**Kick-off: self-driving outdoor sweeper**

Parks departments, campuses and street-cleaning contractors want paths and squares swept without a driver. We will offer them a battery-powered sweeping robot as a standard model, about 200 a year.

**Sweeping**
- One pass sweeps at least 1.6 m; 5,000 m² an hour.
- It takes leaves, grit and drinks cans of 66 mm diameter, and lays the dust with at least 50 L of water on board.
- Gross litter volume is at least 110 L, for 90 kg. One person empties it without tools and without lifting the full load.

**Getting about**
- It passes gates 1.65 m wide. Its parking bay allows 2.4 m of length and 1.9 m of height.
- Mass is at most 750 kg with water, without litter.
- It travels at 4.5 km/h or more, and works fully laden on 8% slopes in any direction.

**Energy**
- It works eight hours on a charge at a mean draw of 1,200 W.
- Customers' chargers suit a 51.2 V battery, give 60 A and have a 24 V auxiliary output. Recharging takes 5 h at most, also from flat.

**People and surroundings**
- At full speed it halts within 1.2 m of detecting a person ahead or behind.
- The stop function meets ISO 13849-1, PL d. A stop button is in reach from either side.
- Whatever reaches out beyond the body while sweeping gives way to a post or a leg.
- Locked covers withstand a 400 N tug.
- It works in rain and dust and stands outdoors overnight.
- Each flank shows notices in a picture at least 450 mm wide.

Worn brushes are changed on site with hand tools. Processes and suppliers are open.

The designer's answer:

**Sweeping wider than the gate**

The first conflict is between 1.6 m swept and a 1.65 m gate. A single crosswise roller needs about 110 mm beyond one end and 80 mm beyond the other for arms, bearings and belt, so a 1.6 m roller makes a 1.8 m machine. It loses. I use a short roller, 590 mm, and let disc brushes bring the litter to it. Two discs sit under the nose, 380 mm either side of the middle. Two more hang on arms at the ends of a front boom and fold back.

Each arm is 320 mm long on a pivot 400 mm from the middle. Spread, the 490 mm discs reach 934 mm out, or 1,868 mm overall. They lean forward, so only the front arc bears; pressed 10 mm into the floor, it sweeps about 1.8 m. Folded by 48°, the machine is 1,467 mm wide. The price is that the front bristles then comb through the inner ones.

**The bin wants the axle's place**

Litter could be thrown straight forward, but the steered wheel and the inner discs are there. The roller therefore throws it up and over into a bin that leaves by the tail. That bin fills the height from 56 to 372 mm, and the rear axle line lies at 150 mm. A through axle with a differential would cut it in two. Each 300 mm rear wheel gets its own hub drive, bolted to an 8 mm side plate that the bin's 10 mm guide doubles.

Fully laden I count 600 kg, 60 kg of water and 90 kg of litter. On 8%, with 2% assumed for rolling, that needs 750 × 9.81 × 0.10 = 736 N. The roller's drag adds 12 N m / 0.149 m = 80 N. Per wheel this is 816 × 0.15 / 2 = 61 N m against 67 rated and 170 peak. At 95 rpm the robot does 5.4 km/h.

One steered front wheel keeps all three on uneven paving. A free castor would flip round at every reversal and push the nose aside. I put the laden centre of mass about 0.4 m ahead of the rear axle, so the front wheel carries 750 × 0.4 / 0.89 = 337 kg, or 3.3 kN. Turning it on the spot takes about 0.7 × 3,300 N × 0.028 m = 65 N m; the belt-driven servo gives 80. An equal horizontal blow at the axle, 212 mm below the lower bearing, puts 57 MPa into the 50 mm S355 king pin. Sideways, the centre of mass lies some 200 mm inside the tipping line at a height near 0.55 m, which is good for a 36% slope.

The bin runs on four track rollers. With about 25 kg of its own, a rear roller carries (900 + 250) × 0.68 / 2 = 390 N of its 600. The first pull runs the rollers down, which frees the rim from its foam seal, and further ramps set the bin on its own wheels.

**Brushes that float, arms that yield**

Brushes wear and meet bumps. Rigid actuators would jam them, so every actuator only pulls, through a slotted fork. The boom's 18 mm slot, at a lever of some 134 mm, lets the front discs' leading edges rise about 80 mm. Its 3 kN at 125 mm gives 375 N m; 40 kg at 0.45 m needs 177.

An arm must hold against its disc's 20 N m peak, yet yield to a leg. A spring of 498 N at 60 mm holds it out with 30 N m against a rubber stop. That is 94 N at the disc's centre, but 200 N in line with the body's side. When the arm leaves its stop, a switch halts the drives. The folding actuator has 34 N m against the spring's 30 when folded, which is a thin margin; the actuators' new place, called for below, must widen it.

The roller trails its pivot, and floor drag tries to lift it. At 12 N m, with friction of 0.5, that is 80 × 0.215 + 160 × 0.175 = 45 N m. At working depth a spring gives about 38 and the frame's weight an estimated 9. Also thin, and too little for a worn brush, which hangs up to 16° lower: 115 × 0.215 + 230 × 0.150 = 59 N m against about 40. A stronger spring has to be found before release.

A can has to pass the roller's front skirt. I hold 2 mm rubber on a lip 88 mm up and slit it into eight fingers, so a can lifts only those it meets.

**What 200 a year allows**

Apart from an S355 bumper, the chassis, boom, arms and bin are S235 tube and plate: sawn, laser-cut, bent, welded and powder-coated. Welding pulls, so pivots are reamed afterwards, and at the boom and the roller shims take up the sides. Shafts and pins are turned. The large skins are vacuum-formed ABS, 3.5 mm thick, with edges mostly rounded to between 7 and 12 mm; injection tools for panels of this size don't suit 200 sets. Around the body their M5 screws pass 7.5 mm holes, since the panels grow in the sun and the frame is never exact. The radar covers and the tower's door, lid and cap are moulded in aluminium tools, with draft. The charging flap's gooseneck is undercut, so it is sintered nylon.

Drives, actuators, battery, sensors, a 24 inch display for each side and every controller but our own body control board are bought. The 51.2 V, 230 Ah battery holds 11.8 kWh. The charger's 24 V closes the charging relay, so a flat battery still takes a charge.

Both stop buttons, the bumper's safety edge, the hood switch and the nose and tail radars act on a PL d relay with two contactors in series. Leads and water hoses for the boom are clamped on the front cross tube and leave through the nose beside its beams, with slack for the lift. The wheel drives' cables run down outside the rails.

The order is: welded chassis, hub drives, roller, inner discs, battery and electrics, steering, boom, skins, tower, bin. For service the hood draws off forward, the battery slides out to the left once flank and display are off, and the filter comes down into the bin's bay. Two knobs free the roller brush, which leaves the same way.

**Against the brief**

- Swept width: met with new bristles, about 1.8 m; the 1.65 m with worn ones is an estimate, so their wear limit is to be set by test. Area: 5,000 m² an hour needs 2.8 km/h; cleaning at that speed is to be tested.
- Gate, length, height: met, at 1,467, 2,053 and 1,700 mm. The deeper bumper called for below may bring the length to 2,053 + 330 = 2,383 mm, so it must be checked again.
- Mass: met on estimate, about 660 kg with water; to be weighed.
- Litter: met, 123 L gross. Level with the front lip it is only 88 L. The track rollers carry the 90 kg at rest; with shocks from kerbs it is to be tested.
- Emptying: not met. The bin rolls out without tools or lifting, but I estimate 190 N to start it full and 300 N or more to push it home full, which is to be tested. Tipping out the 90 kg then means lifting the full load. Before release the bin must give up its litter in loads that one person can carry, such as four tubs of 90 / 4 = 23 kg. How they catch all the litter, pass the bin's rim and still leave 110 L has to be worked out; the model doesn't have them yet.
- Water: met, 61 L; how well it lays the dust is to be tried.
- Speed: met, 5.4 km/h. Slopes: to be tested. Uphill only 9% of the rated torque is spare, and the disc brushes' drag, not counted above, may use it up; the 170 N m peak covers short climbs. If the rated torque proves too small, stronger drives are needed.
- Eight hours: met at 1,200 W, which takes 9.6 kWh. Roller, discs and fan at full rating draw 1,700 W, and heavy litter would end the shift before seven hours.
- Charging: 230 / 60 = 3.8 h; met, with room for the final taper.
- Leaves, grit and cans: to be tested.
- Stopping: 0.2 s of reaction and spring brakes as strong as the drives' peak torque would give 0.67 m, inside the radars' 1.5 m zone. But only the rear wheels brake, and braking unloads them: it takes a grip of 2,270 / (4,050 − 2,270 × 0.55 / 0.89) = 0.86. Even 1.2 m down 8% takes about 0.5, which wet leaves may not give. A front-wheel brake has to be worked out; the 330 mm below rest on the same grip. To be tested, wet above all. Close to a wall the radars have to be passed over, and the 12 mm safety edge must do alone, though part of it is spent before it switches. At 0.1 m/s the robot would roll on by 0.1 × 0.2 = 20 mm, so they are passed over only below 0.02 m/s, where it is 4 mm. The tail has no edge, so its radar is passed over only while the robot stands or creeps forward, never in reverse.
- PL d: the relay has it; the whole chain, radars included, is to be validated.
- Stop buttons: met, one front left and one rear right, at most 372 mm in from the flank's widest line and 1.16 m up.
- Yielding: not met. An arm gives way by some 22°, or 120 mm at the disc's centre, before it meets the end of its actuator's fork. Even from 2.8 km/h the robot needs about 250 mm to halt, so the radars must act first. The boom itself is rigid, and its bumper is narrower than the body. With worn brushes it must do 3.0 km/h, and down 8% it brakes at some 2.2 m/s²: 0.84 × 0.2 + 0.84² / 4.4 = 0.33 m. An arm can't give that much, as even folded right in its disc has moved back only 180 mm. Before release a soft, switched bumper as wide as the folded discs must give way by those 330 mm, and the arms must yield through their whole 48°, so that a post beside the bumper slips past; both are to be tried on a post and a dummy leg. A longer slot alone won't free the arms, as the fork would still run into them, so the place of their actuators has to be worked out anew. The model has neither yet: it still shows the narrow bumper with its 12 mm safety edge, and arms that yield by only some 22°.
- 400 N tug: not met. The steel behind the hood sees about 16 MPa, but its two latches' 4 × 10 mm zinc pawls see 200 × 32 × 6 / (10 × 4²) = 240 MPa, beyond zinc's yield of some 220. Thicker steel pawls are needed; the bonded nuts in the skins are to be tested.
- Rain and dust: to be tested. The bridge camera's 3 mm lead enters the tower's cap through a snug rubber bush, glued in, and the shaker's 5 mm lead enters the plenum through a snug push-in grommet; their bare 9 mm holes would leave gaps of 3 and 2 mm all round. Bin seal, door gasket and the 0.4 mm gaps round the bridge's posts in the tower's cap are my doubts; the gaps need sealant, which isn't in the model yet.
- Notices: met, 531 mm wide.
- Brush changes: hand tools suffice, but reaching the inner discs' screws from below is to be tested.

One compromise remains. Both front discs share a rigid boom, so on a cambered path only their bristles even out the difference. If a trial there leaves strips unswept, the boom needs a roll pivot.

design.py (build123d, millimetres) builds the pieces and their assembly, and ends with product, the parts list, where each made piece names the folder of its shop programs. Its other words: bodies: what moves as one, the first standing still; joins: how the copies of a body hold; joints: a tree, each at 0 in the pose drawn; stops: copies that meet at the end of a range; loops: pins that close a linkage; couples: gears, screws, belts and cables; rolls: how it runs on the floor; springs: their two ends; cables: drawn only; order: each copy with the way it comes from, and how far; show: about six seconds of the product at work; along: threaded on before the wire is fixed; bends: pressed aside as the other moves; limbs: a latch, tab or flap that bends as part of its piece; carries: the load of its use; yearly: how many are made in a year; spec: the ratings, loads, sizes and flows of such a product; drives: what moves each axis; tools: tool points with their payload. Part 1 of 6:

FILE: design.py
"""Autonomous four-brush sweeper. x runs from nose to tail, y to the robot's right, z up from the floor."""
import math
from contextlib import contextmanager
from functools import cache

from build123d import *


SIDES = (-1, 1)  # left, right
FOOT = (Align.CENTER, Align.CENTER, Align.MIN)
TOP = (Align.CENTER, Align.CENTER, Align.MAX)
PITCH = {3: 0.5, 4: 0.7, 5: 0.8, 6: 1, 8: 1.25, 10: 1.5}
CLEAR = {3: 3.4, 4: 4.5, 5: 5.5, 6: 6.6, 8: 9, 10: 11}
STEM, STEM_HOLE = 20, 20.5
PILOT, WAY_D = 3.2, 30  # holes for tapping screws of 4.2, and for grommets
FLOAT_HOLE = 7.5  # for the shell's flanged M5 screws: room for the frame's weld pull and for the panels to grow in the sun

# Shell
WALL, COVER_WALL, DRAFT = 3.5, 2.5, 1  # formed and moulded ABS
BLEND, OVER = 12, 0.1  # radius of formed edges; how far the flat top of a formed skin may run over
ROOF_Z, HEM_Z = 998, 222
PROFILE = [(-726, HEM_Z), (-600, 640, 2500), (-452, ROOF_Z, 205), (654, ROOF_Z, 195), (715, HEM_Z)]  # x, z, radius: nose, roof, tail
RIM_Y, RIM_LEAN, SEAM = 382, 3.3, 1.5  # the flanks' rims lean in from RIM_Y at the floor
NOSE_SEAM_Z, HOOD_SEAM_X, TAIL_SEAM_Z = 488, -290, 817
# z, half width, front corner (x, bevel, radius), rear corner (x, bevel, radius)
FLANK_ROWS = [(80, 553, -587, 44, 12, 668, 72, 200), (200, 541, -551, 43, 12, 662, 72, 200), (320, 523, -515, 41, 14, 657, 72, 200),
              (440, 499, -480, 38, 22, 653, 72, 195), (560, 473, -449, 35, 44, 650, 72, 174), (680, 446, -412, 31, 93, 647, 72, 141),
              (800, 412, -394, 28, 207, 647, 72, 121), (920, 364, -410, 27, 390, 652, 72, 169), (1040, 306, -416, 27, 569, 651, 72, 290)]
FLANK_HEM = [(-790, 285), (-550, 118, 8), (515, 118, 8), (660, 168, 160), (740, 252)]  # x, z of the lower edge
PANEL_Y, PANEL_Z, PANEL_LEAN, PANEL_T = 522, 336, 13, 8
PANEL = [(-452, 15, 12), (-394, -24, 8), (385, -24, 8), (452, 24, 12), (431, 466, 20), (55, 497, 3000), (-316, 463, 16)]  # x, up the slope
PANEL_SCREWS = [(-387, 2), (50, 2), (394, 2), (-288, 440), (50, 457), (401, 440)]
DISPLAY_AT, DISPLAY = (-27, 232), (600, 320, 32)
RECESS_GAP, RECESS_BEVEL = 4, 22
POD_X, POD_Z, POD, POD_H = 467, 245, (84, 70), 13
EYE_AT, EYE_D, EYE_H, EYE_PCD, LENS_D = (120, 897), 82, 6, 62, 42
LOCK_AT = (0, 147)
BULGE_W, BULGE_H, BULGE_FACE = 490, 252, (8, 13.5)  # the nose's bulge; its face starts 8 proud and rises at 13.5 degrees
BEAM_Y, BEAM_SLOT, RAM_SLOT = 148, (74, 102), (72, 84, 228)
NOSE_SCREWS = [(336, 100), (334, 224)]  # y, up the slope
HOOD_FACE_X, HOOD_CREASE_Z, HOOD_FADE_Z, HOOD_HALF, HOOD_BEVEL = -654, 548, 870, 320, 33
HEADLAMP_Y, HEADLAMP_Z, INDICATOR_Z, LAMP_D = 212, 737, 644, 90
CATCH_Y, CATCH_Z, CATCH, CATCH_PITCH, CATCH_LEVER = 107, 518, (106, 34, 3), 92, (-18, 29, 16)  # the hood's flush latches; lever: from, to, width
CATCH_CUP, CATCH_PIVOT, PAWL, KEEPER_Y = (74, 22, 14), (25, -6), (66, 24, 4, 10), 168  # pawl: reach, depth, thickness, width
TONGUE, TONGUE_T, TONGUE_Y, HOOD_PULL = (22, 14, 12, 100), 2, 205, 380  # tongue: on the hood, under the roof, lead-in, width
RADAR, RADAR_FACE = (80, 44, 10), {"nose": (140, 68), "tail": (140, 72), "side": (110, 68)}
NOSE_RADAR_Z, TAIL_RADAR_Z, SIDE_RADAR_AT = 616, 556, (352, 112)
TAIL_LAMP_Y, TAIL_LAMP_Z, TAIL_PLINTH = 260, (677, 556, 435), (116, 8)
ROSETTE_Y, ROSETTE_Z, ROSETTE_RINGS = 149, 722, [(0, 1), (10, 6), (20, 12), (30, 18)]
TAIL_SCREWS = [(338, 338), (330, 428), (316, 710)]  # y, z
TAIL_HOLES = [(58, 502), (58, 468), (76, 452), (76, 390)]  # y, z of the small holes round the latch's notch
BIN_MOUTH, LATCH_NOTCH = (312, 377), (54, 440)  # half width, top
ROOF_SCREW_Y, ROOF_SCREW_X, SHOULDER_SCREW = 306, (-208, 13, 234, 452), (300, 880)
FLAP_Y, FLAP_Z, FLAP = 145, 896, (88, 100)
FLAP_HINGE, FLAP_OPEN, FLAP_NECK, FLAP_PIN, FLAP_MAGNET, MAGNET = (-62, -8), 87, (20.5, 24, 20), (3, 32), (36, 0, -8), (6, 3)  # neck: radii, width
CUP, CUP_WALL, SOCKET_V, SOCKET_STEM, DISCONNECT_V = (-70, 47, 58, 40), 3, 28, 32, -27  # under the flap: from, to, half length, depth

# Sensor band, deck and tower
DECK_Z, DECK_RIM, BAND_FOOT_Z = 1122, 16, 960
BAND_FRONT, BAND_REAR, BAND_HALF, BAND_R, BAND_DRAFT = -240, 550, 261, (140, 160), 9.5  # at the band's top
PORT_X, PORT_Z, PORT_D, VISOR, STEREO_BASE = 143, 1054, 54, (320, 72, 5), 200
DECK_SCREWS = [(x, s * 243) for x in (-120, 38, 100, 334) for s in SIDES] + [(x, s * 100) for x in (-222, 532) for s in SIDES]
ANTENNA_AT, DOME_AT, FILLER_AT, STOP_AT = (-88, 0), (-152, -168), (-155, 165), [(-51, -200), (468, 181)]
TOWER_X, TOWER_SEAM_Z, TOWER_TOP_Z, TOWER_CORNER, TOWER_BULGE, TOWER_GAP = 262, 1410, 1450, 22, 1200, 0.25
TOWER_ROWS = [(1082, 178, 227), (1262, 145, 178), (1490, 66, 73)]  # z, half length, half width
TOWER_DISC_Z, TOWER_DISC_D, DISC_DRAIN = 1255, 205, (3.5, 94)  # drain: across, below the middle
TOWER_PANEL = (1142, 1398, 176, 88)  # lid and door: bottom, top, half widths there
LID_SCREWS = [(68, 1387), (118, 1275), (158, 1158)]  # y, z
DOOR_T, DOOR_SCREWS, DOOR_LOCK_Z, SCREEN_WELL, CONTROL_PITCH = 4, [(89, 1160), (106, 1160)], 1370, (1184, 1342, 136, 94), 46
DOOR_EDGE, DOOR_GROOVE, DOOR_GASKET_T = 4, (2, 5.5, 1.5), 2  # groove: from the door's edge, wide, deep
WELL_PLAY, LOCK_WINDOW, LOCK_BARREL, LOCK_CAM = 5, (40, 1384), (13, 8), (29, 18, 2)  # window: half width, top; barrel: across, its square; cam: reach, wide, thick
CAP_SCREWS = (58, 62)
LIDAR_D, LIDAR_H = 96, 77
POST_Y, POST_T, POST_W, POST_KNEE_Z, MAST_T = 98, 20, 14, 1614, 5
BRIDGE_L, BRIDGE_TOP_Z, BRIDGE_SCREW = 122, 1700, (41, 1671)
BRIDGE = [(103, 1636), (97, 1654), (52, 1686)]  # y, z of its right half

# Boom, arms and discs
TUBE, TUBE_WALL, PLATE, LIGHT_TUBE = 40, 4, 8, 25
BOOM_X, BOOM_Z, BOOM_RANGE = -630, 240, (-8, 12)  # its pivot; below -2.8 it presses the bristles and takes up their wear
KNUCKLE_X, KNUCKLE_Y, CROSS_HALF, TIE_X = -1140, 400, 362, -834
FORK_GAP, SLEEVE_D, SLEEVE_L, PIN_D, PIN_HOLE, TAIL_END = 50, 30, 46, 20, 20.3, 22
SHIM_T, SHIMS = 3, {10: 16, 20: 28}  # a pack lies on each side of a pivot between two weldments, and shims go from one to the other to suit; bore: outside
BUSHES = {10: (12, 9, 18, 1), 16: (18, 17, 24, 1), 20: (23, 16.5, 30, 1.5)}  # bore: outside, length, flange and its thickness
ARM_L, ARM_SWEEP, ARM_FOLD, ARM_TUBE, ARM_LUG, ARM_KNOB, ARM_RAM_X, HEAD_TILT = 320, 22, 48, 245, (30, 40), 195, -1006, 6.4
ANCHOR_REACH, SPRING_EYE, LEVER_ROOT, LEVER_RIB = 16, (-13, 59), 36, (14, 26)  # an arm's lever: the spring's post, how far out it is welded to the tube, its rib behind the pad (deep, long)
BUFFER, BUFFER_Y, STOP_PAD = (40, 24, 23), 340, (36, 40)  # an arm's rubber stop: across, long as the spring presses it, its stud; pad: wide, high
SWITCH_LUG, ARM_SWITCH_Y, HOOD_SWITCH_AT = (25, 32), 311, (-633, -85)  # lug: reach, width
# Extension springs: wire, outside, coils, N/mm, N of initial tension, free and fitted length inside the hooks
COILS = {"Arm spring": (4.5, 30, 36, 7.2, 80, 204, 262), "Roller spring": (4.5, 32, 50, 4.0, 70, 275, 407)}
HOOK_D = {"Arm spring": 21}  # across the middle of the wire, where the end coils are coned in to a smaller hook
SPRING_POST, POST_GROOVE = (16, 58), (11, 5, 49)  # post: across, long; groove: root, wide, from the post's foot
EYE_BOLT, EYE_BOLT_OUT, HOOK_IN, NUT = (8, 130, 18, 9), 55, {"Arm spring": 0.4, "Roller spring": 0.7}, (13, 6.8)  # bolt: thread and eye, long, head across, thick; from its eye to its anchor; from its eye to the hook's wire
COVER_X, COVER, COVER_Z, COVER_BEVEL, COVER_POSTS = -1035, (410, 800, 200), (222, 285, 305), 36, (-1107, -926)
COVER_NOTCHES = [(-1250, -1045, 270, 420, 277), (-1260, -1200, 158, 186, 241), (-880, -800, 0, 196, 264)]  # x, x, y, y, top
COVER_ARCH = (36, 245)  # over each of the bumper's stays: across, z of its centre
BUMPER, BUMPER_TUBE, EDGE_T, BUMPER_Z, STAY_Y, NOZZLE_Y = [(-1218, 465), (-1270, 350, 180)], (30, 20, 3), 12, 228, 172, 250  # tube: deep, high, wall
BRUSH_D, BRUSH_PLATE, BRUSH_H, BRUSH_PCD, TUFTS = 490, 240, (105, 120), 72, 90
SEAT_H, BRACKET_T, AXIS_H, GUARD_D, GUARD_T = 157, 8, 185, 300, 12  # heights above the bristles' tips
GUARD_FLAT, GUARD_RIM, GUSSET = 105, 18, (72, 5)  # the ring's flat, from the axis toward the arm; gusset: long, thick
SPACER_D, WIDE_WASHER_D = 10, 18  # the gearmotor's screws clamp steel spacers in the guard ring
GEARBOX, GEARBOX_H, GEARBOX_HOLES, DISC_MOTOR, BRACKET_BACK = 84, 48, 66, (78, 120), 62
INNER_AT, INNER_TILT, INNER_RANGE, INNER_BEND_X = (-520, 380, 18), 4, (-45, 35), -600  # they lean forward, so that the arc which sweeps inward bears
GUIDE_X, GUIDE_D, ROD_D, ROD_L, ROD_PLAY = (-596, -500), 28, 16, 276, (1, 0.05)  # the rear rod guides, the front one only keeps the carriage from turning
LUG, EYE_PIN, RAM_BODY, RAM_FORK, RAM_MOTOR = (26, 30), 10, 105, 22, 38  # body: from eye to eye, without stroke and slot
# Actuators only pull: stroke, the slot in the rod's fork by which a brush rides up or an arm gives way, N, mm/s
RAM_SIZES = {"Actuator": (80, 18, 1500, 10), "Arm actuator": (50, 35, 1500, 10), "Boom actuator": (50, 18, 3000, 5)}

# Chassis
SIDE_Y, FLOOR_Z, FLOOR_T, FLOOR_X, WING_X, WING_Z = 312, 385, 5, (-650, 682), (-410, 415), 316
SIDE_FRONT = [(-314, FLOOR_Z), (-314, 300, 20), (-364, 235, 20), (-364, 190, 20), (-300, 108, 20), (-266, 56, 6), (25, 56, 10), (60, 78, 20)]
SIDE_REAR = [(482, 78, 10), (520, 130, 10), (680, 130, 10), (680, FLOOR_Z)]
UPPER_Z, CROSS_X, PILLAR_X, RAM_LUG_Z = 762, (-635, -420, 646), (-420, 625), 417
HOOP_T, HOOP_Y, HOOP_ENDS, HOOP_STEP_Z, POST_X, DECK_POST_Y, MAST_Y = 5, (272, 323, 352), (296, 320), 455, (-100, 400), 240, 55
CHAMBER_X, CHAMBER_R, CHAMBER_LIP, SKIRT_T, SKIRT_CLEAR, STRIP = -328, 140, (104, 28, 27), 4, 4, (20, 3)  # lip: its height, length and lean back under the roller
MOUTH_X, MOUTH_HALF, MOUTH_Z, MOUTH_LAP = -390, 150, (88, 112, 176), 20  # the chamber's mouth between the inner discs; z of its lip, knee and root
FRONT_SKIRT_T, FINGERS, SLIT, SKIRT_SWING = 2, 8, (1, 4), 75  # slit: wide, its end hole
LIP_HALF, LIP_RELIEF_Z, CORNER_WING = 246, 112, [(20, 0), (20, 46), (64, 72)]  # a lifted disc's bristles pass beyond the lips; a corner skirt's edge: beyond its strip, above its hem
SKIRTS = {"front": (296, 256, 5), "corner": (88, 64, 3), "cheek": (46, 26, 2), "side": (286, 226, 3), "rear": (596, 536, 5)}  # clamp strip's length, span of its screws, screws
SIDE_SKIRT_AT, REAR_SKIRT_Z = (-123, 68), 118
TRAY_X, TRAY_Z, TRAY_T, TRAY_SCREWS = (-445, 605), 690, 5, (-280, 50, 380)
ROOF_RAIL_X, BEARER_W, CLEAT_Y, CLEAT, CLEAT_WAYS = (-310, 470), 20, 186, (56, 16, 26), {-13: 6, -4: 7, 5: 5, 13: 4}  # ways: from its middle, across

# Running gear
WHEEL_X, WHEEL_D, WHEEL_Y, WHEEL_W, TREAD_BLOCKS = 355, 300, 395, 80, 20
DRIVE_FLANGE, DRIVE_HOLES, DRIVE_SPIGOT, DRUM, HUB_PILOT, HUB_PCD = (180, 116, 12), (150, 86), 60, (150, 26, 100), 66, 100  # drum: across, from, to
BRAKE_LEVER = (185, 16)  # reach, width
SHAFT, BEARING, END_WASHER = 25, (52, 20.6), (34, 4)  # 3205
STEER_X, STEER_RANGE, FRONT_WHEEL_D, FORK_W, CROWN_Z, CROWN_T = -535, 70, 250, 92, 272, 20
TAPER, TAPER_Z, HEAD_D, HEAD_FLANGE, HEAD_PCD = (50, 80, 20, 15.5), (337, 452), 100, (150, 12), 126  # 32010
TAPER_FILLET, TAPER_SHOULDER = 1, 72  # the largest fillet that its cone allows, and the bore behind its cup
STEER_BELT, ROLLER_BELT, BELT_W, PULLEY_W = (8, 80, 22, 56), (5, 165, 20, 80), {8: 36, 5: 15}, {8: 50, 5: 32}  # pitch, teeth of belt and pulleys
SEAL, SENSOR_T, SENSOR_STEM, SENSOR_SCREWS = (60, 8), 5, 23, (-12, 12)  # the steering head's seals, and the king pin's angle sensor
SERVO_Z, SERVO_FLANGE, SERVO_HOLES, SERVO_SPIGOT, STAND_T = 523, 90, 72, 70, 6

# Roller, bin, air and water
ROLLER_AT, ROLLER, ROLLER_PIVOT = (-165, 150), (298, 590), (-340, 215)
CORE, CORE_FLOAT, DRIVE_DISC, DRIVE_PIN, DRIVE_PCD = (90, 30), 2, (84, 8), (10, 20), 62  # the brush's core and the hub that drives it
ROLLER_LIFT, ROLLER_WEAR = 22, 16  # degrees above and below the place where new bristles touch
ROLLER_ARM_Y, ROLLER_TIE, ROLLER_EYES, ROLLER_MOTOR_RISE = 340.5, (-396, 236, 33.7), [(-228, 250), (-237, 494)], 145
CASE, CASE_PCD, ROLLER_MOTOR, MOTOR_PCD, BOSS = (62, 94, 7), 78, (100, 230), 76, (30, 15)
PIVOT_BOSS_H, PIVOT_SPIGOT, ROLLER_EAR, SPRING_BRACKET_W = 12, 16, (85, 16, 22), 40  # ear for the spring: above the pivot, radius at its tip and at its root
GUARD_POSTS, GUARD_POST_H, BELT_GUARD_H = (115, 190), 56, 45
BIN = [(5, 285), (5, 100, 4), (125, 100, 4), (185, 56, 4), (615, 56, 4), (692, 106, 4), (714, 294, 4), (678, 330, 4), (678, 372)]
BIN_HALF, BIN_T, BIN_SIDE_T, BIN_GUIDE_T, BIN_PLAY = 299, 2, 3, 10, 2.5  # play: beside each track roller, for the pull of both weldments
BIN_WHEEL, BIN_WHEEL_AT, HANDLE_D, HANDLE_Y, HANDLE = (85, 30), (595, 82.5), 22, 180, [(656, 272), (746, 362), (730, 695)]
BIN_ROLLER_D, BIN_ROLLER_X = 50, 92  # two small wheels under its nose
TRACK_ROLLER, TRACK_AT, TRACK_HOLE, TRACK_SEAT = (40, 8, 16), [(32, 295), (520, 273)], 8.2, 4  # roller: across, wide, its stud's head; seat: level behind each roller
DIP, RAMP, BIN_SWITCH_AT = (40, 8), 42, (25, 352)  # behind the front rollers' seats: long, deep; behind the rear ones': deep
RIM_W, RIM_LEAD, SEAL_W, SEAL_T = 22, 36, 16, 15  # lead: how far the rim's front edges lie ahead of the seal
FILTER_X, FILTER, FILTER_RIM, PLENUM, PLENUM_FLANGE, FAN_PCD, SHAKER_BAR_Y = 231, (240, 360, 60), (20, 3), (290, 464, 155), 24, 236, 203
FAN_TURN, FAN_OUTLET, DUCT_D, DUCT_R, DUCT_END = 65, (-64, 104, 47), 60, 70, (540, 375, 350)
TANK_X, TANK, TANK_WALL, STRAP_Y, STRAP = -160, (490, 524, 265), 5, 110, (30, 2)
BATTERY_X, BATTERY = -165, (400, 530, 245)
BOARD, BOARD_AT, STANDOFF_H = (160, 110, 1.6), (488, 189), 10
BOARD_COVER, BOARD_FLANGE, BOARD_SCREWS, LEAD_HOLE = (182, 130, 45), (212, 138), (198, 70), 9
# Units that stand on the tray, on the floor and behind the flap: x, y, length, width, height
TRAY_UNITS = {"Computer": (255, 165, 220, 170, 70), "Traction controller": (245, -10, 200, 130, 60), "Brush driver": (240, -180, 200, 150, 45),
              "Router": (480, 76, 150, 80, 35), "Converter 24 V": (480, -10, 180, 80, 55), "Converter 12 V": (480, -92, 150, 70, 45),
              "Safety relay": (533, -195, 110, 46, 60), "Minus bar": (445, -240, 100, 36, 36), "Fuse box": (408, -180, 72, 70, 45)}
FLOOR_UNITS = {"Main fuse": (520, -224, 100, 36, 36), "Contactor": (560, -70, 60, 50, 60), "Second contactor": (490, -148, 60, 50, 60),
               "Branch fuses": (490, 10, 70, 50, 45), "Charge relay": (560, 90, 60, 50, 50), "Pump": (120, 385, 160, 80, 72), "Water valve": (-70, 385, 70, 40, 56)}
UNITS = TRAY_UNITS | FLOOR_UNITS | {"Disconnect": (0, 0, 60, 60, 50)}


# ---- Drawing helpers

def sin(degrees):
    return math.sin(math.radians(degrees))


def cos(degrees):
    return math.cos(math.radians(degrees))


def tan(degrees):
    return math.tan(math.radians(degrees))


def slope(a, b):
    """Degrees by which the line from a to b leans from its second axis toward its first."""
    return math.degrees(math.atan2(b[0] - a[0], b[1] - a[1]))


def polar(radius, degrees, about=(0, 0)):
    return about[0] + radius * cos(degrees), about[1] + radius * sin(degrees)


def ring(pcd, count, first=0):
    return [polar(pcd / 2, first + 360 * k / count) for k in range(count)]


def square(x, y=None):
    return [(a * x / 2, b * (y or x) / 2) for a in SIDES for b in SIDES]


def level(points, z):
    return [Pos(*point, z) for point in points]


def pose(origin, z=(0, 0, 1), x=None):
    return Plane(origin, x_dir=x, z_dir=z).location


def shifted(corners, left, closed=True):
    """Corners (x, y[, radius]) with every side moved to its left; left may be a (before, after) pair for each corner."""
    out, count = [], len(corners)
    for k, corner in enumerate(corners):
        here = Vector(*corner[:2])
        before, after = here - Vector(*corners[k - 1][:2]), Vector(*corners[(k + 1) % count][:2]) - here
        if not closed:
            before, after = after if k == 0 else before, before if k == count - 1 else after
        u, v = before.normalized(), after.normalized()
        a, b = left[k] if isinstance(left, list) else (left, left)
        turn = u.cross(v).Z
        move = Vector(-u.Y, u.X) * a if abs(turn) < 1e-9 else (v * a - u * b) / turn
        radius = corner[2] - math.copysign(1, turn) * (a + b) / 2 if corner[2:] and corner[2] else 0
        out.append((here.X + move.X, here.Y + move.Y, max(radius, 0)))
    return out


def run(corners, closed=False):
    """Lines and arcs through corners (x, y[, radius])."""
    marks = []
    for k, corner in enumerate(corners):
        here = Vector(*corner[:2])
        if not (corner[2:] and corner[2]) or not closed and k in (0, len(corners) - 1):
            marks.append([here])
            continue
        u, v = (Vector(*corners[k - 1][:2]) - here).normalized(), (Vector(*corners[(k + 1) % len(corners)][:2]) - here).normalized()
        half = u.get_angle(v) / 2
        marks.append([here + u * (corner[2] / tan(half)), here + (u + v).normalized() * (corner[2] / sin(half) - corner[2]), here + v * (corner[2] / tan(half))])
    edges = []
    for k, mark in enumerate(marks):
        if mark[1:]:
            edges.append(Edge.make_three_point_arc(*mark))
        if (closed or k < len(marks) - 1) and (mark[-1] - marks[(k + 1) % len(marks)][0]).length > 1e-6:
            edges.append(Edge.make_line(mark[-1], marks[(k + 1) % len(marks)][0]))
    return edges


def outline(corners, inset=0):
    """A face inside rounded corners."""
    if sum(a[0] * b[1] - b[0] * a[1] for a, b in zip(corners, corners[1:] + corners[:1])) < 0:
        corners = corners[::-1]
    return Face(Wire(run(shifted(corners, inset), True)))


def both_halves(corners):
    """A symmetric outline from the corners of its half with positive x."""
    return corners + [(-c[0], *c[1:]) for c in corners[::-1] if c[0]]


def rectangle(x0, x1, y0, y1, radius=0):
    return [(x0, y0, radius), (x1, y0, radius), (x1, y1, radius), (x0, y1, radius)]


def bent(corners, thickness):
    """The section of bent sheet: the corners are one face, and the metal lies to their left."""
    return outline(shifted(corners, 0, False) + shifted(corners, thickness, False)[::-1])


def wrap(circles):
    """The face inside a band laid round circles (x, y, radius), given anticlockwise."""
    pairs = list(zip(circles, circles[1:] + circles[:1]))
    turns = [90 - slope(a, b) - math.degrees(math.acos((a[2] - b[2]) / math.dist(a[:2], b[:2]))) for a, b in pairs]
    edges = []
    for (a, b), before, after in zip(pairs, turns[-1:] + turns, turns):
        edges.append(Edge.make_three_point_arc(*[polar(a[2], turn, a) for turn in (before, before + (after - before) % 360 / 2, after)]))
        edges.append(Edge.make_line(polar(a[2], after, a), polar(b[2], after, b)))
    return Face(Wire(edges))


def crossing(corners, axis, value, left=0):
    """Points and left-hand normals where the rounded run, moved left, has that coordinate."""
    found = []
    for edge in run(shifted(corners, left, False)):
        low, high = 0, 1
        miss = lambda t: tuple(edge @ t)[axis] - value
        if miss(0) * miss(1) < 0:
            for _ in range(40):
                middle = (low + high) / 2
                low, high = (low, middle) if miss(low) * miss(middle) <= 0 else (middle, high)
            found.append((edge @ low, Vector(-(edge % low).Y, (edge % low).X)))
    return found


def holes(points, d):
    """Round holes in the sketch in hand."""
    with Locations(*points):
        Circle(d / 2, mode=Mode.SUBTRACT)


def drill(places, d, depth, above=1):
    """Holes in the part in hand, down each place's z."""
    with Locations(*[place * Pos(0, 0, above) for place in places]):
        Cylinder(d / 2, depth + above, align=TOP, mode=Mode.SUBTRACT)


def tap(places, d, depth):
    """Blind tapped holes in the part in hand, with the drill's run-on and point."""
    core = d - PITCH[d]
    drill(places, d, depth, 0)
    drill(places, core, depth + 3 * PITCH[d], 0)
    with Locations(*[place * Pos(0, 0, -depth - 3 * PITCH[d]) for place in places]):
        Cone(0, core / 2, core / 2 / tan(59), align=TOP, mode=Mode.SUBTRACT)


def seen_from(plane, places):
    return [plane.location.inverse() * place for place in places]


def block(x0, x1, y0, y1, z0, z1, mode=Mode.ADD):
    with Locations(((x0 + x1) / 2, (y0 + y1) / 2, (z0 + z1) / 2)):
        Box(abs(x1 - x0), abs(y1 - y0), abs(z1 - z0), mode=mode)


def barrel(d, z0, z1, at=(0, 0), mode=Mode.ADD):
    with Locations((*at, (z0 + z1) / 2)):
        Cylinder(d / 2, abs(z1 - z0), mode=mode)


def drafted(corners, z0, z1, mode=Mode.ADD):
    """A prism in the part in hand that has the corners at z0 and widens toward z1."""
    add(Solid.make_loft([(Pos(0, 0, z) * outline(corners, -abs(z - z0) * tan(DRAFT))).outer_wire() for z in (z0, z1)], True), mode=mode)


def boss(d, z0, z1, at, draft=DRAFT, mode=Mode.ADD):
    """A round boss in the part in hand, d across at z0 and wider above."""
    with Locations((*at, z0)):
        Cone(d / 2, d / 2 + (z1 - z0) * tan(draft), z1 - z0, align=FOOT, mode=mode)


def spin(profile, mode=Mode.ADD):
    """Revolves (radius, z[, corner radius]) about z into the part in hand."""
    revolve(Plane.XZ * outline(profile), Axis.Z, mode=mode)


def mirrored(shape, plane=Plane.YZ):
    with BuildPart() as twin:
        add(shape)
        mirror(about=plane, mode=Mode.REPLACE)
    return twin.part


def pad(corners, height, bevel, inset=0, root=12):
    """A raised pad whose top is the corners, its sides falling at the bevel to below z = 0; inset gives its inside."""
    spread = lambda z: inset / sin(bevel) - (height - z) / tan(bevel)
    return Solid.make_loft([(Pos(0, 0, z) * outline(corners, spread(z))).outer_wire() for z in (-root, height - inset)], True)


def blended(solid, radius):
    """A pad with its top edge rounded."""
    return solid.fillet(radius, solid.faces().sort_by(Axis.Z)[-1].edges())


def slab(face, thickness, *drilling):
    """A flat piece; each drilling is (points, diameter)."""
    with BuildPart() as plate:
        with BuildSketch():
            add(face)
            for points, d in drilling:
                holes(points, d)
        extrude(amount=thickness)
    return plate.part


def bar(start, end, w=TUBE, h=TUBE, wall=TUBE_WALL):
    """Square tube along x, into the part in hand."""
    with BuildSketch(Plane.YZ.offset(start), mode=Mode.PRIVATE) as section:
        RectangleRounded(w, h, wall)
        Rectangle(w - 2 * wall, h - 2 * wall, mode=Mode.SUBTRACT)
    extrude(section.sketch, end - start, dir=(1, 0, 0))


def keyway(bore, z0, z1, mode=Mode.SUBTRACT):
    """A hub's keyway to DIN 6885 toward +x, or, added, the key that stands in it."""
    width, depth = {12: (4, 1.8), 20: (6, 2.8), 25: (8, 3.3)}[bore]
    block(0, bore / 2 + depth - 0.3 * (mode == Mode.ADD), -width / 2, width / 2, z0, z1, mode)


def swept(points, radius, section):
    """A section (x: across, y: up) drawn along a level path through points."""
    with BuildPart() as profile:
        with BuildLine() as path:
            FilletPolyline(*points, radius=radius)
        way = (Vector(points[1]) - Vector(points[0])).normalized()
        with BuildSketch(Plane(points[0], x_dir=Vector(0, 0, 1).cross(way), z_dir=way)):
            add(section)
        sweep(path=path.wire())
    return profile.part


def bent_tube(points, radius, d, wall):
    """Round tube bent through points."""
    with BuildPart() as tube:
        with BuildLine() as path:
            FilletPolyline(*points, radius=radius)
        with BuildSketch(Plane(points[0], z_dir=Vector(points[1]) - Vector(points[0]))):
            Circle(d / 2)
            Circle(d / 2 - wall, mode=Mode.SUBTRACT)
        sweep(path=path.wire())
    return tube.part


def side_on(y, thickness=PLATE):
    """Stands a plate that is drawn in x and z with its middle at y."""
    return pose((0, y + thickness / 2, 0), (0, -1, 0), (1, 0, 0))


def outward(side, at, y, turn=0):
    """A place at (x, z), y out on that side, whose z looks outward and whose x is turned up from the product's."""
    return pose((at[0], side * y, at[1]), (0, side, 0), (cos(turn), 0, sin(turn)))


def over(place, z=0):
    """The place z along its axis, turned over."""
    return place * Pos(0, 0, z) * Rot(180, 0, 0)


# ---- Where things lie on the shell

def rim_y(z):
    return RIM_Y - z * tan(RIM_LEAN)


def on_shell(y, z=None, x=None, rear=False, inset=0):
    """A place on the centre panels at a height or a station, its z outward and its y up the slope."""
    point, normal = (crossing(PROFILE, 1, z, -inset) if x is None else crossing(PROFILE, 0, x, -inset))[-rear]
    return pose((point.X, y, point.Y), (normal.X, 0, normal.Y), (0, 1 if rear else -1, 0))


def chord_plane(a, b):
    """The plane through two points of the side view on which a formed panel lies, its y running from a to b."""
    lean = slope(a, b)
    return Plane((a[0], 0, a[1]), x_dir=(0, -1, 0), z_dir=(-cos(lean), 0, sin(lean)))


def side_view(place):
    return place.position.X, place.position.Z


NOSE = chord_plane(PROFILE[0], PROFILE[1]).offset(-WALL)
TAIL = Plane((PROFILE[4][0], 0, HEM_Z), x_dir=(0, 1, 0), z_dir=-chord_plane(PROFILE[4], PROFILE[3]).z_dir).offset(-WALL)
HOOD = chord_plane(side_view(on_shell(0, NOSE_SEAM_Z + SEAM, inset=2)), (HOOD_SEAM_X - SEAM, ROOF_Z - 2))
ROOF = chord_plane((HOOD_SEAM_X, ROOF_Z - 2.5), side_view(on_shell(0, TAIL_SEAM_Z + SEAM, rear=True)))
FLANK = Plane((0, -RIM_Y, 0), x_dir=(1, 0, 0), z_dir=(0, -cos(RIM_LEAN), sin(RIM_LEAN)))  # the left one
RECESS = Plane((0, -PANEL_Y, PANEL_Z), x_dir=(1, 0, 0), z_dir=(0, -cos(PANEL_LEAN), sin(PANEL_LEAN))).offset(-PANEL_T)
HOOD_LEAN = slope((HOOD_FACE_X, HOOD_CREASE_Z), side_view(on_shell(0, HOOD_FADE_Z)))
NOSE_LEAN, TAIL_LEAN = slope(PROFILE[0], PROFILE[1]), -slope(PROFILE[4], PROFILE[3])


def on_side(side, place):
    """A place on the left flank, or its like on the right."""
    plane = Plane(place)
    flip = lambda v: Vector(v.X, -v.Y, v.Z)
    return place if side < 0 else pose(flip(plane.origin), flip(plane.z_dir), -flip(plane.x_dir))


def on_hood(y, z):
    return pose((HOOD_FACE_X + (z - HOOD_CREASE_Z) * tan(HOOD_LEAN), y, z), (-cos(HOOD_LEAN), 0, sin(HOOD_LEAN)), (0, -1, 0))


@cache
def on_flank(x, z):
    point, normal = min(flank_hull(0).find_intersection_points(Axis((x, -700, z), (0, 1, 0))), key=lambda hit: hit[0].Y)
    return pose(point, (0, normal.Y, normal.Z), (1, 0, 0))


def up(plane, place):
    """How far up a panel's plane a place lies."""
    return plane.to_local_coords(place.position).Y


def seam_edge(plane, places):
    """A centre panel's edge along the flank."""
    return [(rim_y(place.position.Z) - SEAM, up(plane, place)) for place in places]


def radar_screws(kind):
    return [Pos(s * (RADAR_FACE[kind][0] / 2 - 9), 0, 0) for s in SIDES]


NOSE_FIX = [NOSE.location * Pos(s * y, v, WALL) for y, v in NOSE_SCREWS for s in SIDES]
TAIL_FIX = [on_shell(s * y, z, rear=True) for y, z in TAIL_SCREWS for s in SIDES]
ROOF_FIX = [Pos(x, s * ROOF_SCREW_Y, ROOF_Z) for x in ROOF_SCREW_X for s in SIDES] + [on_shell(s * SHOULDER_SCREW[0], SHOULDER_SCREW[1], rear=True) for s in SIDES]
CATCHES = [pose((HOOD_FACE_X, s * CATCH_Y, CATCH_Z), (-1, 0, 0), (0, s, 0)) for s in SIDES]
CATCH_FIX = [place * Pos(s * CATCH_PITCH / 2, 0, CATCH[2]) for place in CATCHES for s in SIDES]
HEADLAMPS, INDICATORS = ([on_hood(s * HEADLAMP_Y, z) for s in SIDES] for z in (HEADLAMP_Z, INDICATOR_Z))
TAIL_LAMPS = [[on_shell(s * TAIL_LAMP_Y, z, rear=True) * Pos(0, 0, TAIL_PLINTH[1]) for s in SIDES] for z in TAIL_LAMP_Z]
ROSETTES = [on_shell(s * ROSETTE_Y, ROSETTE_Z, rear=True) for s in SIDES]
NOSE_RADAR, TAIL_RADAR = on_hood(0, NOSE_RADAR_Z), on_shell(0, TAIL_RADAR_Z, rear=True)
SIDE_RADAR = RECESS.location * Pos(*SIDE_RADAR_AT, PANEL_T)
FLAP_AT = on_shell(FLAP_Y, FLAP_Z, rear=True)
DISPLAY_EARS = square(DISPLAY[0] + 40, 200)
EYE_SCREWS = [Pos(EYE_PCD / 2 * sin(a), EYE_PCD / 2 * cos(a)) for a in (60, 180, 300)]


# ---- Shell: each formed panel is its body less the same body one wall smaller, trimmed from above

def centre_body(inset):
    with BuildPart() as body:
        extrude(Plane.XZ * outline([(PROFILE[0][0] - 100 * tan(NOSE_LEAN), HEM_Z - 100), *PROFILE[1:4], (PROFILE[4][0] + 100 * tan(TAIL_LEAN), HEM_Z - 100)], inset), 450, both=True)
    return body.part


def formed(body, trim):
    """Puts a formed and trimmed skin into the part in hand."""
    add(body(0))
    add(body(WALL), mode=Mode.SUBTRACT)
    extrude(trim, 500, dir=(0, 0, 1), mode=Mode.INTERSECT)


@cache
def flank_hull(inset):
    """The left flank's smooth side, lofted through level sections."""
    plans = [[(xf - 260 / tan(af), 260 - y, 0), (xf, -y, rf), (xr, -y, rr), (xr + 260 / tan(ar), 260 - y, 0)] for _, y, xf, af, rf, xr, ar, rr in FLANK_ROWS]
    wires = []
    for k, plan in enumerate(plans):
        low, high = max(k - 1, 0), min(k + 1, len(plans) - 1)

        def wall(corner, a, b):  # a leaning wall is wider in a level section
            drift = (Vector(*plans[high][corner][:2]) - Vector(*plans[low][corner][:2])) / (FLANK_ROWS[high][0] - FLANK_ROWS[low][0])
            return inset * math.hypot(1, (Vector(*plan[b][:2]) - Vector(*plan[a][:2])).normalized().cross(drift).Z)
        walls = [(-inset, wall(0, 0, 1)), (wall(1, 0, 1), wall(1, 1, 2)), (wall(2, 1, 2), wall(2, 2, 3)), (wall(3, 2, 3), -inset)]
        wires.append(Pos(0, 0, FLANK_ROWS[k][0]) * Wire(run(shifted(plan, walls), True)))
    return Solid.make_loft(wires)


def pods():
    return [on_flank(s * POD_X, POD_Z) for s in SIDES]


@cache
def flank_body(inset):
    floor = [(x, y, r + RECESS_GAP) for x, y, r in shifted(PANEL, -RECESS_GAP)]
    oval = rectangle(-POD[0] / 2 + POD_H, POD[0] / 2 - POD_H, -POD[1] / 2 + POD_H, POD[1] / 2 - POD_H, POD[1] / 2 - POD_H - 2)
    with BuildPart() as body:
        add(FLANK.to_local_coords(flank_hull(inset)))
        recess = [(Pos(0, 0, z) * outline(floor, -inset / sin(RECESS_BEVEL) - z / tan(RECESS_BEVEL))).outer_wire() for z in (-inset, 24)]
        add(seen_from(FLANK, [RECESS.location])[0] * Solid.make_loft(recess, True), mode=Mode.SUBTRACT)
        fillet(body.faces().filter_by(lambda face: face.inner_wires())[0].inner_wires()[0].edges(), 2 * BLEND - inset)
        for place in seen_from(FLANK, pods()):  # seats of the ultrasonic sensors
            add(place * blended(pad(oval, POD_H, 48, inset, 6), BLEND - inset))
    return body.part


def flank_trim():
    hem = [(c[0], c[1] / cos(RIM_LEAN) - 12, *c[2:]) for c in FLANK_HEM]
    x, y = tuple(seen_from(FLANK, [RECESS.location * Pos(*DISPLAY_AT)])[0].position)[:2]
    with BuildSketch() as trim:
        add(outline(hem + [(hem[-1][0], 1060), (hem[0][0], 1060)]))
        with Locations((x, y)):  # the display stands through here
            RectangleRounded(DISPLAY[0] + 10, DISPLAY[1] + 10, 8, mode=Mode.SUBTRACT)
    return trim.sketch


@cache
def flank():
    with BuildPart() as shell:
        formed(flank_body, flank_trim())
        drill(seen_from(FLANK, [RECESS.location * Pos(*p) for p in PANEL_SCREWS]), FLOAT_HOLE, 6)
        tips = [Pos(*SIDE_RADAR_AT) * p for p in radar_screws("side")] + [Pos(*DISPLAY_AT) * Pos(*p) for p in DISPLAY_EARS]  # room for screws and a grommet
        drill(seen_from(FLANK, [RECESS.location * p for p in tips]), 12, 6)
        drill(seen_from(FLANK, [RECESS.location * Pos(*SIDE_RADAR_AT)]), WAY_D + 4, 6)
        drill(seen_from(FLANK, [place * Pos(0, 0, POD_H) for place in pods()]), STEM_HOLE, 6)
        drill(seen_from(FLANK, [on_flank(*LOCK_AT)]), CLEAR[8], 6)
    return shell.part


def make_left_flank():
    eye = seen_from(FLANK, [on_flank(*EYE_AT)])[0]
    with BuildPart() as shell:
        add(flank())
        drill([eye], LENS_D + 1, 6)
        drill([eye * p for p in EYE_SCREWS], CLEAR[4], 6)
    return shell.part


def make_right_flank():
    return mirrored(flank())


def make_seam_seal():
    """Bought: foam tape on a flank's rim, which shuts its seam against rain"""
    with BuildPart() as tape:
        extrude(flank().faces().filter_by(Plane.XY).sort_by(Axis.Z)[0], SEAM, dir=(0, 0, -1))
    return tape.part


def make_black_panel():
    with BuildPart() as panel:
        with BuildSketch():
            add(outline(PANEL))
            holes(PANEL_SCREWS, FLOAT_HOLE)
            holes([(SIDE_RADAR_AT[0] + p.position.X, SIDE_RADAR_AT[1]) for p in radar_screws("side")], 4.8)
            holes([SIDE_RADAR_AT], 10)
            with Locations(DISPLAY_AT):
                RectangleRounded(DISPLAY[0] + 1, DISPLAY[1] + 1, 4, mode=Mode.SUBTRACT)
        extrude(amount=PANEL_T)
    return panel.part


@cache
def hood_body(inset):
    foot, fade = side_view(on_shell(0, NOSE_SEAM_Z)), side_view(on_shell(0, HOOD_FADE_Z))
    rise = [(HOOD_FACE_X, 420), (HOOD_FACE_X, HOOD_CREASE_Z, 2 * BLEND), (fade[0] + 11 * tan(HOOD_LEAN), HOOD_FADE_Z + 11), (-400, HOOD_FADE_Z + 11), (-400, 420)]
    chord = chord_plane(foot, fade)
    bevels = both_halves([(HOOD_HALF + 30 / tan(HOOD_BEVEL), -30), (HOOD_HALF - 60 / tan(HOOD_BEVEL), 60)])
    with BuildPart() as brow:  # the raised middle, bevelled down to the seams
        extrude(Plane.XZ * outline(rise, inset), 400, both=True)
        extrude(Plane(chord.origin, x_dir=chord.x_dir, z_dir=-chord.y_dir) * outline(bevels, inset), 600, both=True, mode=Mode.INTERSECT)
        slopes = [face for face in brow.faces() if 0.2 < abs(face.normal_at().Y) < 0.9]
        fronts = [face for face in brow.faces() if abs(face.normal_at().Y) < 0.01 and face.normal_at().X < -0.8]
        fillet([edge for face in slopes for edge in face.edges() if any(edge in front.edges() for front in fronts)], BLEND - inset)
    with BuildPart() as body:
        add(HOOD.to_local_coords(centre_body(inset)))
        add(HOOD.to_local_coords(brow.part))
    return body.part


def hood_trim():
    half, high = CATCH_CUP[0] / 2 + 1, CATCH_CUP[1] / 2 + 0.5
    with BuildSketch() as trim:
        add(outline(both_halves(seam_edge(HOOD, [on_shell(0, z) for z in (NOSE_SEAM_Z + SEAM + 1, 700, 880, 950, 985)] + [Pos(HOOD_SEAM_X - SEAM, 0, ROOF_Z)]))))
        for s in SIDES:  # the latches' cups pass here
            low, top = up(HOOD, Pos(HOOD_FACE_X, 0, CATCH_Z - high)), up(HOOD, Pos(HOOD_FACE_X + WALL, 0, CATCH_Z + high))
            add(outline(rectangle(s * CATCH_Y - half, s * CATCH_Y + half, low, top, 6)), mode=Mode.SUBTRACT)
    return trim.sketch


def make_hood():
    """It lies on the hoops: two tongues hold its top under the roof and two latches its foot, and it is drawn off forward."""
    with BuildPart() as hood:
        formed(hood_body, hood_trim())
        drill(seen_from(HOOD, HEADLAMPS + INDICATORS), STEM_HOLE, 6)
        drill(seen_from(HOOD, CATCH_FIX), CLEAR[4], 8)
        drill(seen_from(HOOD, [NOSE_RADAR * p for p in radar_screws("nose")]), 4.8, 6)
        drill(seen_from(HOOD, [NOSE_RADAR]), 10, 6)
    return hood.part


def make_hood_tongue():
    on, under, lead, wide = TONGUE
    with BuildPart() as tongue:
        extrude(Plane.XZ * bent([(under + lead, -lead * tan(20)), (under, 0, 2 * TONGUE_T), (-on, 0)], TONGUE_T), wide / 2, both=True)
    return tongue.part


@cache
def nose_body(inset):
    face = Plane((0, 0, WALL + BULGE_FACE[0]), x_dir=(1, 0, 0), z_dir=(0, -sin(BULGE_FACE[1]), cos(BULGE_FACE[1]))).offset(-inset)
    with BuildPart() as bulge:
        add(pad(both_halves([(BULGE_W / 2 - 20, 42, 50), (BULGE_W / 2 - 20, BULGE_H - 20, 34)]), 85, 75, inset, 20))
        split(bisect_by=face, keep=Keep.BOTTOM)
        fillet(bulge.faces().filter_by(face).sort_by(Axis.Z)[-1].edges(), 10 - inset)
    with BuildPart() as body:
        block(-420, 420, -40, 320, -30, WALL - inset)
        add(bulge.part)
    return body.part


def nose_trim():
    edge = seam_edge(NOSE, [on_shell(0, z) for z in (HEM_Z + 5, NOSE_SEAM_Z)])
    with BuildSketch() as trim:
        add(outline(both_halves(edge)))
        for s in SIDES:
            add(outline(rectangle(s * BEAM_Y - BEAM_SLOT[0] / 2, s * BEAM_Y + BEAM_SLOT[0] / 2, -20, BEAM_SLOT[1], 8)), mode=Mode.SUBTRACT)
        add(outline(both_halves([(22, -20), (22, RAM_SLOT[1], 6), (RAM_SLOT[0] / 2, RAM_SLOT[1], 8), (RAM_SLOT[0] / 2, RAM_SLOT[2], 16)])), mode=Mode.SUBTRACT)  # open below
    return trim.sketch


def make_nose():
    with BuildPart() as nose:
        formed(nose_body, nose_trim())
        drill(seen_from(NOSE, NOSE_FIX), FLOAT_HOLE, 6)
    return nose.part


@cache
def tail_body(inset):
    low, high = (up(TAIL, row[0]) for row in (TAIL_LAMPS[2], TAIL_LAMPS[0]))
    half = TAIL_PLINTH[0] / 2 - TAIL_PLINTH[1]
    with BuildPart() as body:
        block(-420, 420, -40, 650, -30, WALL - inset)
        for s in SIDES:
            add(Pos(s * TAIL_LAMP_Y, 0, WALL) * pad(rectangle(-half, half, low - half, high + half, half - 2), TAIL_PLINTH[1], 48, inset))
    return body.part


def tail_trim():
    height = lambda z: up(TAIL, on_shell(0, z, rear=True))
    (y0, v0), top = seam_edge(TAIL, [on_shell(0, z, rear=True) for z in (HEM_Z + 3, TAIL_SEAM_Z)])
    mouth, notch = height(BIN_MOUTH[1]), height(LATCH_NOTCH[1])
    return outline(both_halves([(LATCH_NOTCH[0], notch, 8), (LATCH_NOTCH[0], mouth, 8), (BIN_MOUTH[0], mouth, 8), (BIN_MOUTH[0], v0, 12), (y0, v0), top]))


def make_tail():
    with BuildPart() as tail:
        formed(tail_body, tail_trim())
        drill(seen_from(TAIL, sum(TAIL_LAMPS, [])), STEM_HOLE, 6)
        drill(seen_from(TAIL, TAIL_FIX), FLOAT_HOLE, 6)
        drill(seen_from(TAIL, [TAIL_RADAR * p for p in radar_screws("tail")]), 4.8, 6)
        drill(seen_from(TAIL, [TAIL_RADAR]), 10, 6)
        drill(seen_from(TAIL, [place * Rot(0, 0, 360 * k / n) * Pos(r, 0) for place in ROSETTES for r, n in ROSETTE_RINGS for k in range(n)]), 3.5, 6)
        drill(seen_from(TAIL, [on_shell(s * y, z, rear=True) for y, z in TAIL_HOLES for s in SIDES]), 3.5, 6)
    return tail.part


def band_plan(z, inset=0):
    """The band's outline at a height."""
    corners = [(BAND_FRONT, -BAND_HALF, BAND_R[0]), (BAND_REAR, -BAND_HALF, BAND_R[1]), (BAND_REAR, BAND_HALF, BAND_R[1]), (BAND_FRONT, BAND_HALF, BAND_R[0])]
    return shifted(corners, inset / cos(BAND_DRAFT) - (DECK_Z - WALL - z) * tan(BAND_DRAFT))


@cache
def roof_body(inset):
    with BuildPart() as body:
        add(ROOF.to_local_coords(centre_body(inset)))
    return body.part


def roof_trim():
    edge = seam_edge(ROOF, [Pos(HOOD_SEAM_X, 0, ROOF_Z), on_shell(0, x=490), *[on_shell(0, z, rear=True) for z in (975, 930, 875, TAIL_SEAM_Z + SEAM)]])
    front, _, (rear, half, _), _ = band_plan(ROOF_Z - WALL, -SEAM)
    flap = [up(ROOF, FLAP_AT * Pos(0, v, -7)) for v in (FLAP[1] / 2 + 2, -FLAP[1] / 2 - 2)]
    with BuildSketch() as trim:
        add(outline(both_halves(edge)))
        add(outline(both_halves([(half, up(ROOF, Pos(front[0], 0, ROOF_Z)), front[2]), (half, up(ROOF, on_shell(0, x=rear + 7)), BAND_R[1] + 20)])), mode=Mode.SUBTRACT)
        add(outline(rectangle(-FLAP_Y - FLAP[0] / 2 - 1, -FLAP_Y + FLAP[0] / 2 + 1, *flap, 6)), mode=Mode.SUBTRACT)
    return trim.sketch

def make_roof():
    with BuildPart() as roof:
        formed(roof_body, roof_trim())
        drill(seen_from(ROOF, ROOF_FIX), FLOAT_HOLE, 6)
    return roof.part


def through_hinge(length):
    """The hinge pin's axis, from the far end of a length along it."""
    return pose((FLAP_HINGE[0], length / 2, FLAP_HINGE[1]), (0, 1, 0))


def make_flap():
    """Covers the charging socket and the battery's switch; it swings on a gooseneck at its left edge, and a magnet holds it shut."""
    window = roof_trim().face().inner_wires().sort_by(SortBy.LENGTH)[0]
    inner, outer, wide = FLAP_NECK
    with BuildSketch(Plane.XZ) as neck:
        with Locations(FLAP_HINGE):
            Circle(outer)
            Circle(inner, mode=Mode.SUBTRACT)
        add(outline([FLAP_HINGE, polar(60, -85, FLAP_HINGE), polar(60, -30, FLAP_HINGE), (FLAP_HINGE[0] + 60, -1.5), (FLAP_HINGE[0] + 15, -1.5)]), mode=Mode.INTERSECT)
        with Locations(FLAP_HINGE):
            Rectangle(outer - 1, 4, align=(Align.MIN, Align.CENTER), rotation=-80)
            Circle(3.6)
    with BuildPart() as flap:
        add(Plane(FLAP_AT).to_local_coords(centre_body(0)))
        block(FLAP[0] / 2 - 7, FLAP[0] / 2 - 3, 12, 34, -8, 5)  # finger tab
        add(Plane(FLAP_AT).to_local_coords(centre_body(2.5)), mode=Mode.SUBTRACT)
        extrude(Pos(0, 0, -30) * outline(rectangle(1 - FLAP[0] / 2, FLAP[0] / 2, -FLAP[1] / 2, FLAP[1] / 2, 5)), 40, dir=(0, 0, 1), mode=Mode.INTERSECT)
        extrude(seen_from(Plane(FLAP_AT), [ROOF.location])[0] * Face(window.offset_2d(-0.8)), 300, both=True, mode=Mode.INTERSECT)
        extrude(neck.sketch, wide / 2, both=True)
        drill([through_hinge(wide)], FLAP_PIN[0] + 0.3, wide + 1)
        barrel(MAGNET[0] + 5, FLAP_MAGNET[2], -1.5, FLAP_MAGNET[:2])
        drill([over(Pos(*FLAP_MAGNET))], MAGNET[0] + 0.1, MAGNET[1])
    return flap.part


SOCKET_SEAT, DISCONNECT_SEAT = Pos(0, SOCKET_V, -CUP[3]), over(Pos(0, DISCONNECT_V, -CUP[3] - CUP_WALL))


def make_socket_cup():  # bonded under the roof
    left, right, half, deep = CUP
    plan = rectangle(left, right, -half, half, 6)
    with BuildPart() as cup:
        extrude(Pos(0, 0, -deep - CUP_WALL) * outline(plan, -CUP_WALL), deep + 8, dir=(0, 0, 1))
        extrude(Pos(0, 0, -deep) * outline(plan), deep + 8, dir=(0, 0, 1), mode=Mode.SUBTRACT)
        for s in SIDES:  # the hinge's ears
            block(left - 1, FLAP_HINGE[0] + 5, s * (FLAP_NECK[2] / 2 + 0.3), s * FLAP_PIN[1] / 2, -deep, 0)
        add(Plane(FLAP_AT).to_local_coords(centre_body(WALL + 0.05)), mode=Mode.INTERSECT)
        drill([through_hinge(FLAP_PIN[1])], FLAP_PIN[0] - 0.05, FLAP_PIN[1] + 1)
        barrel(MAGNET[0] + 5, -deep, FLAP_MAGNET[2], FLAP_MAGNET[:2])
        drill([Pos(*FLAP_MAGNET)], MAGNET[0] + 0.1, MAGNET[1])
        drill([SOCKET_SEAT], SOCKET_STEM + 0.5, CUP_WALL + 1)
        drill([DISCONNECT_SEAT], WAY_D, CUP_WALL + 1)
        drill([DISCONNECT_SEAT * Pos(*p) for p in unit_feet("Disconnect")], CLEAR[4], CUP_WALL + 1)
        drill([pose((0, -half - CUP_WALL, 3 - deep), (0, -1, 0))], 5, 4)  # drain
    return cup.part


def radar_seat(lean):
    """The upright face of a radar cover, seen from the leaning panel that it stands on."""
    return Pos(0, 0, 22 + 34 * tan(lean)) * Rot(lean, 0, 0)


def radar_cover(kind, lean):
    w, h = RADAR_FACE[kind]
    with BuildPart() as cover:
        for inset, mode in ((0, Mode.ADD), (COVER_WALL, Mode.SUBTRACT)):
            root = outline(rectangle(-w / 2 - 5, w / 2 + 5, -h / 2 * cos(lean) - 2, h / 2 + 10, 8), inset)
            face = radar_seat(lean) * Pos(0, 0, -inset) * outline(rectangle(-w / 2, w / 2, -h / 2, h / 2, 6), inset)
            add(blended(Solid.make_loft([root.outer_wire(), face.outer_wire()], True), 4 - inset), mode=mode)
        with BuildPart(mode=Mode.PRIVATE) as bosses:
            for place in radar_screws(kind):
                boss(8.5, 0, 60, tuple(place.position)[:2])
            split(bisect_by=Plane(radar_seat(lean)).offset(-1), keep=Keep.BOTTOM)
        add(bosses.part)
        for place in radar_screws(kind):
            boss(PILOT + 0.15, 0, radar_seat(lean).position.Z - 4, tuple(place.position)[:2], -0.6, Mode.SUBTRACT)
    return cover.part


def make_nose_radar_cover():
    return radar_cover("nose", HOOD_LEAN)


def make_tail_radar_cover():
    return radar_cover("tail", TAIL_LEAN)


def make_side_radar_cover():
    return radar_cover("side", PANEL_LEAN)


EYE_RING = [(LENS_D / 2 + 0.2, 0), (EYE_D / 2, 0), (EYE_D / 2, EYE_H - 2), (EYE_D / 2 - 2, EYE_H), (LENS_D / 2 + 0.2, EYE_H)]


def make_eye_ring():
    with BuildPart() as ring:
        spin(EYE_RING)
        drill([p * Pos(0, 0, EYE_H) for p in EYE_SCREWS], CLEAR[4], EYE_H)
    return ring.part


# ---- Sensor band, deck and tower

BAND_TOP_Z = DECK_Z - WALL
BAND_OUT = (BAND_TOP_Z - PORT_Z) * tan(BAND_DRAFT)
PORTS = [pose((PORT_X, s * (BAND_HALF + BAND_OUT), PORT_Z), (0, s * cos(BAND_DRAFT), sin(BAND_DRAFT))) for s in SIDES] + [pose((BAND_REAR + BAND_OUT, 0, PORT_Z), (cos(BAND_DRAFT), 0, sin(BAND_DRAFT)))]
VISOR_AT = pose((BAND_FRONT - BAND_OUT, 0, PORT_Z), (-cos(BAND_DRAFT), 0, sin(BAND_DRAFT)), (0, -1, 0))
BAND, DECK, TOWER = Plane.XY.offset(BAND_FOOT_Z), Plane.XY.offset(DECK_Z - DECK_RIM), Plane((TOWER_X, 0, DECK_Z))
BAND_NOTCH = (-240, 550, 232, ROOF_Z - 2)  # from, to, beyond this y, up to this z: it stands over the hoops


def tub(plane, top, inset, edge):
    with BuildPart() as body:
        loft([Pos(0, 0, z - plane.origin.Z) * outline(band_plan(z, inset)) for z in (plane.origin.Z - 30, top)], ruled=True)
        fillet(body.edges().group_by(Axis.Z)[-1], edge)
    return body.part


@cache
def band_body(inset):
    return tub(BAND, BAND_TOP_Z - inset, inset, BLEND - inset)


def band_trim():
    with BuildSketch() as trim:
        add(outline(band_plan(BAND_FOOT_Z, -20)))
        add(outline(band_plan(BAND_TOP_Z, 28)), mode=Mode.SUBTRACT)
    return trim.sketch


def make_band():
    with BuildPart() as band:
        formed(band_body, band_trim())
        for s in SIDES:
            block(*BAND_NOTCH[:2], s * BAND_NOTCH[2], s * 320, -1, BAND_NOTCH[3] - BAND_FOOT_Z, Mode.SUBTRACT)
        drill(seen_from(BAND, PORTS), STEM_HOLE, 6)
        drill(seen_from(BAND, [VISOR_AT * Pos(s * STEREO_BASE / 2, 0) for s in SIDES]), 40, 6)
        drill(seen_from(BAND, [Pos(*p, BAND_TOP_Z) for p in DECK_SCREWS]), CLEAR[4], 6)
    return band.part


def make_sealant():
    """The bead that shuts the seam between band and roof against rain."""
    with BuildPart() as bead:
        add(band_body(-4))
        add(BAND.to_local_coords(centre_body(-2.5)), mode=Mode.INTERSECT)
        add([band_body(0), BAND.to_local_coords(centre_body(0))], mode=Mode.SUBTRACT)
    return bead.part
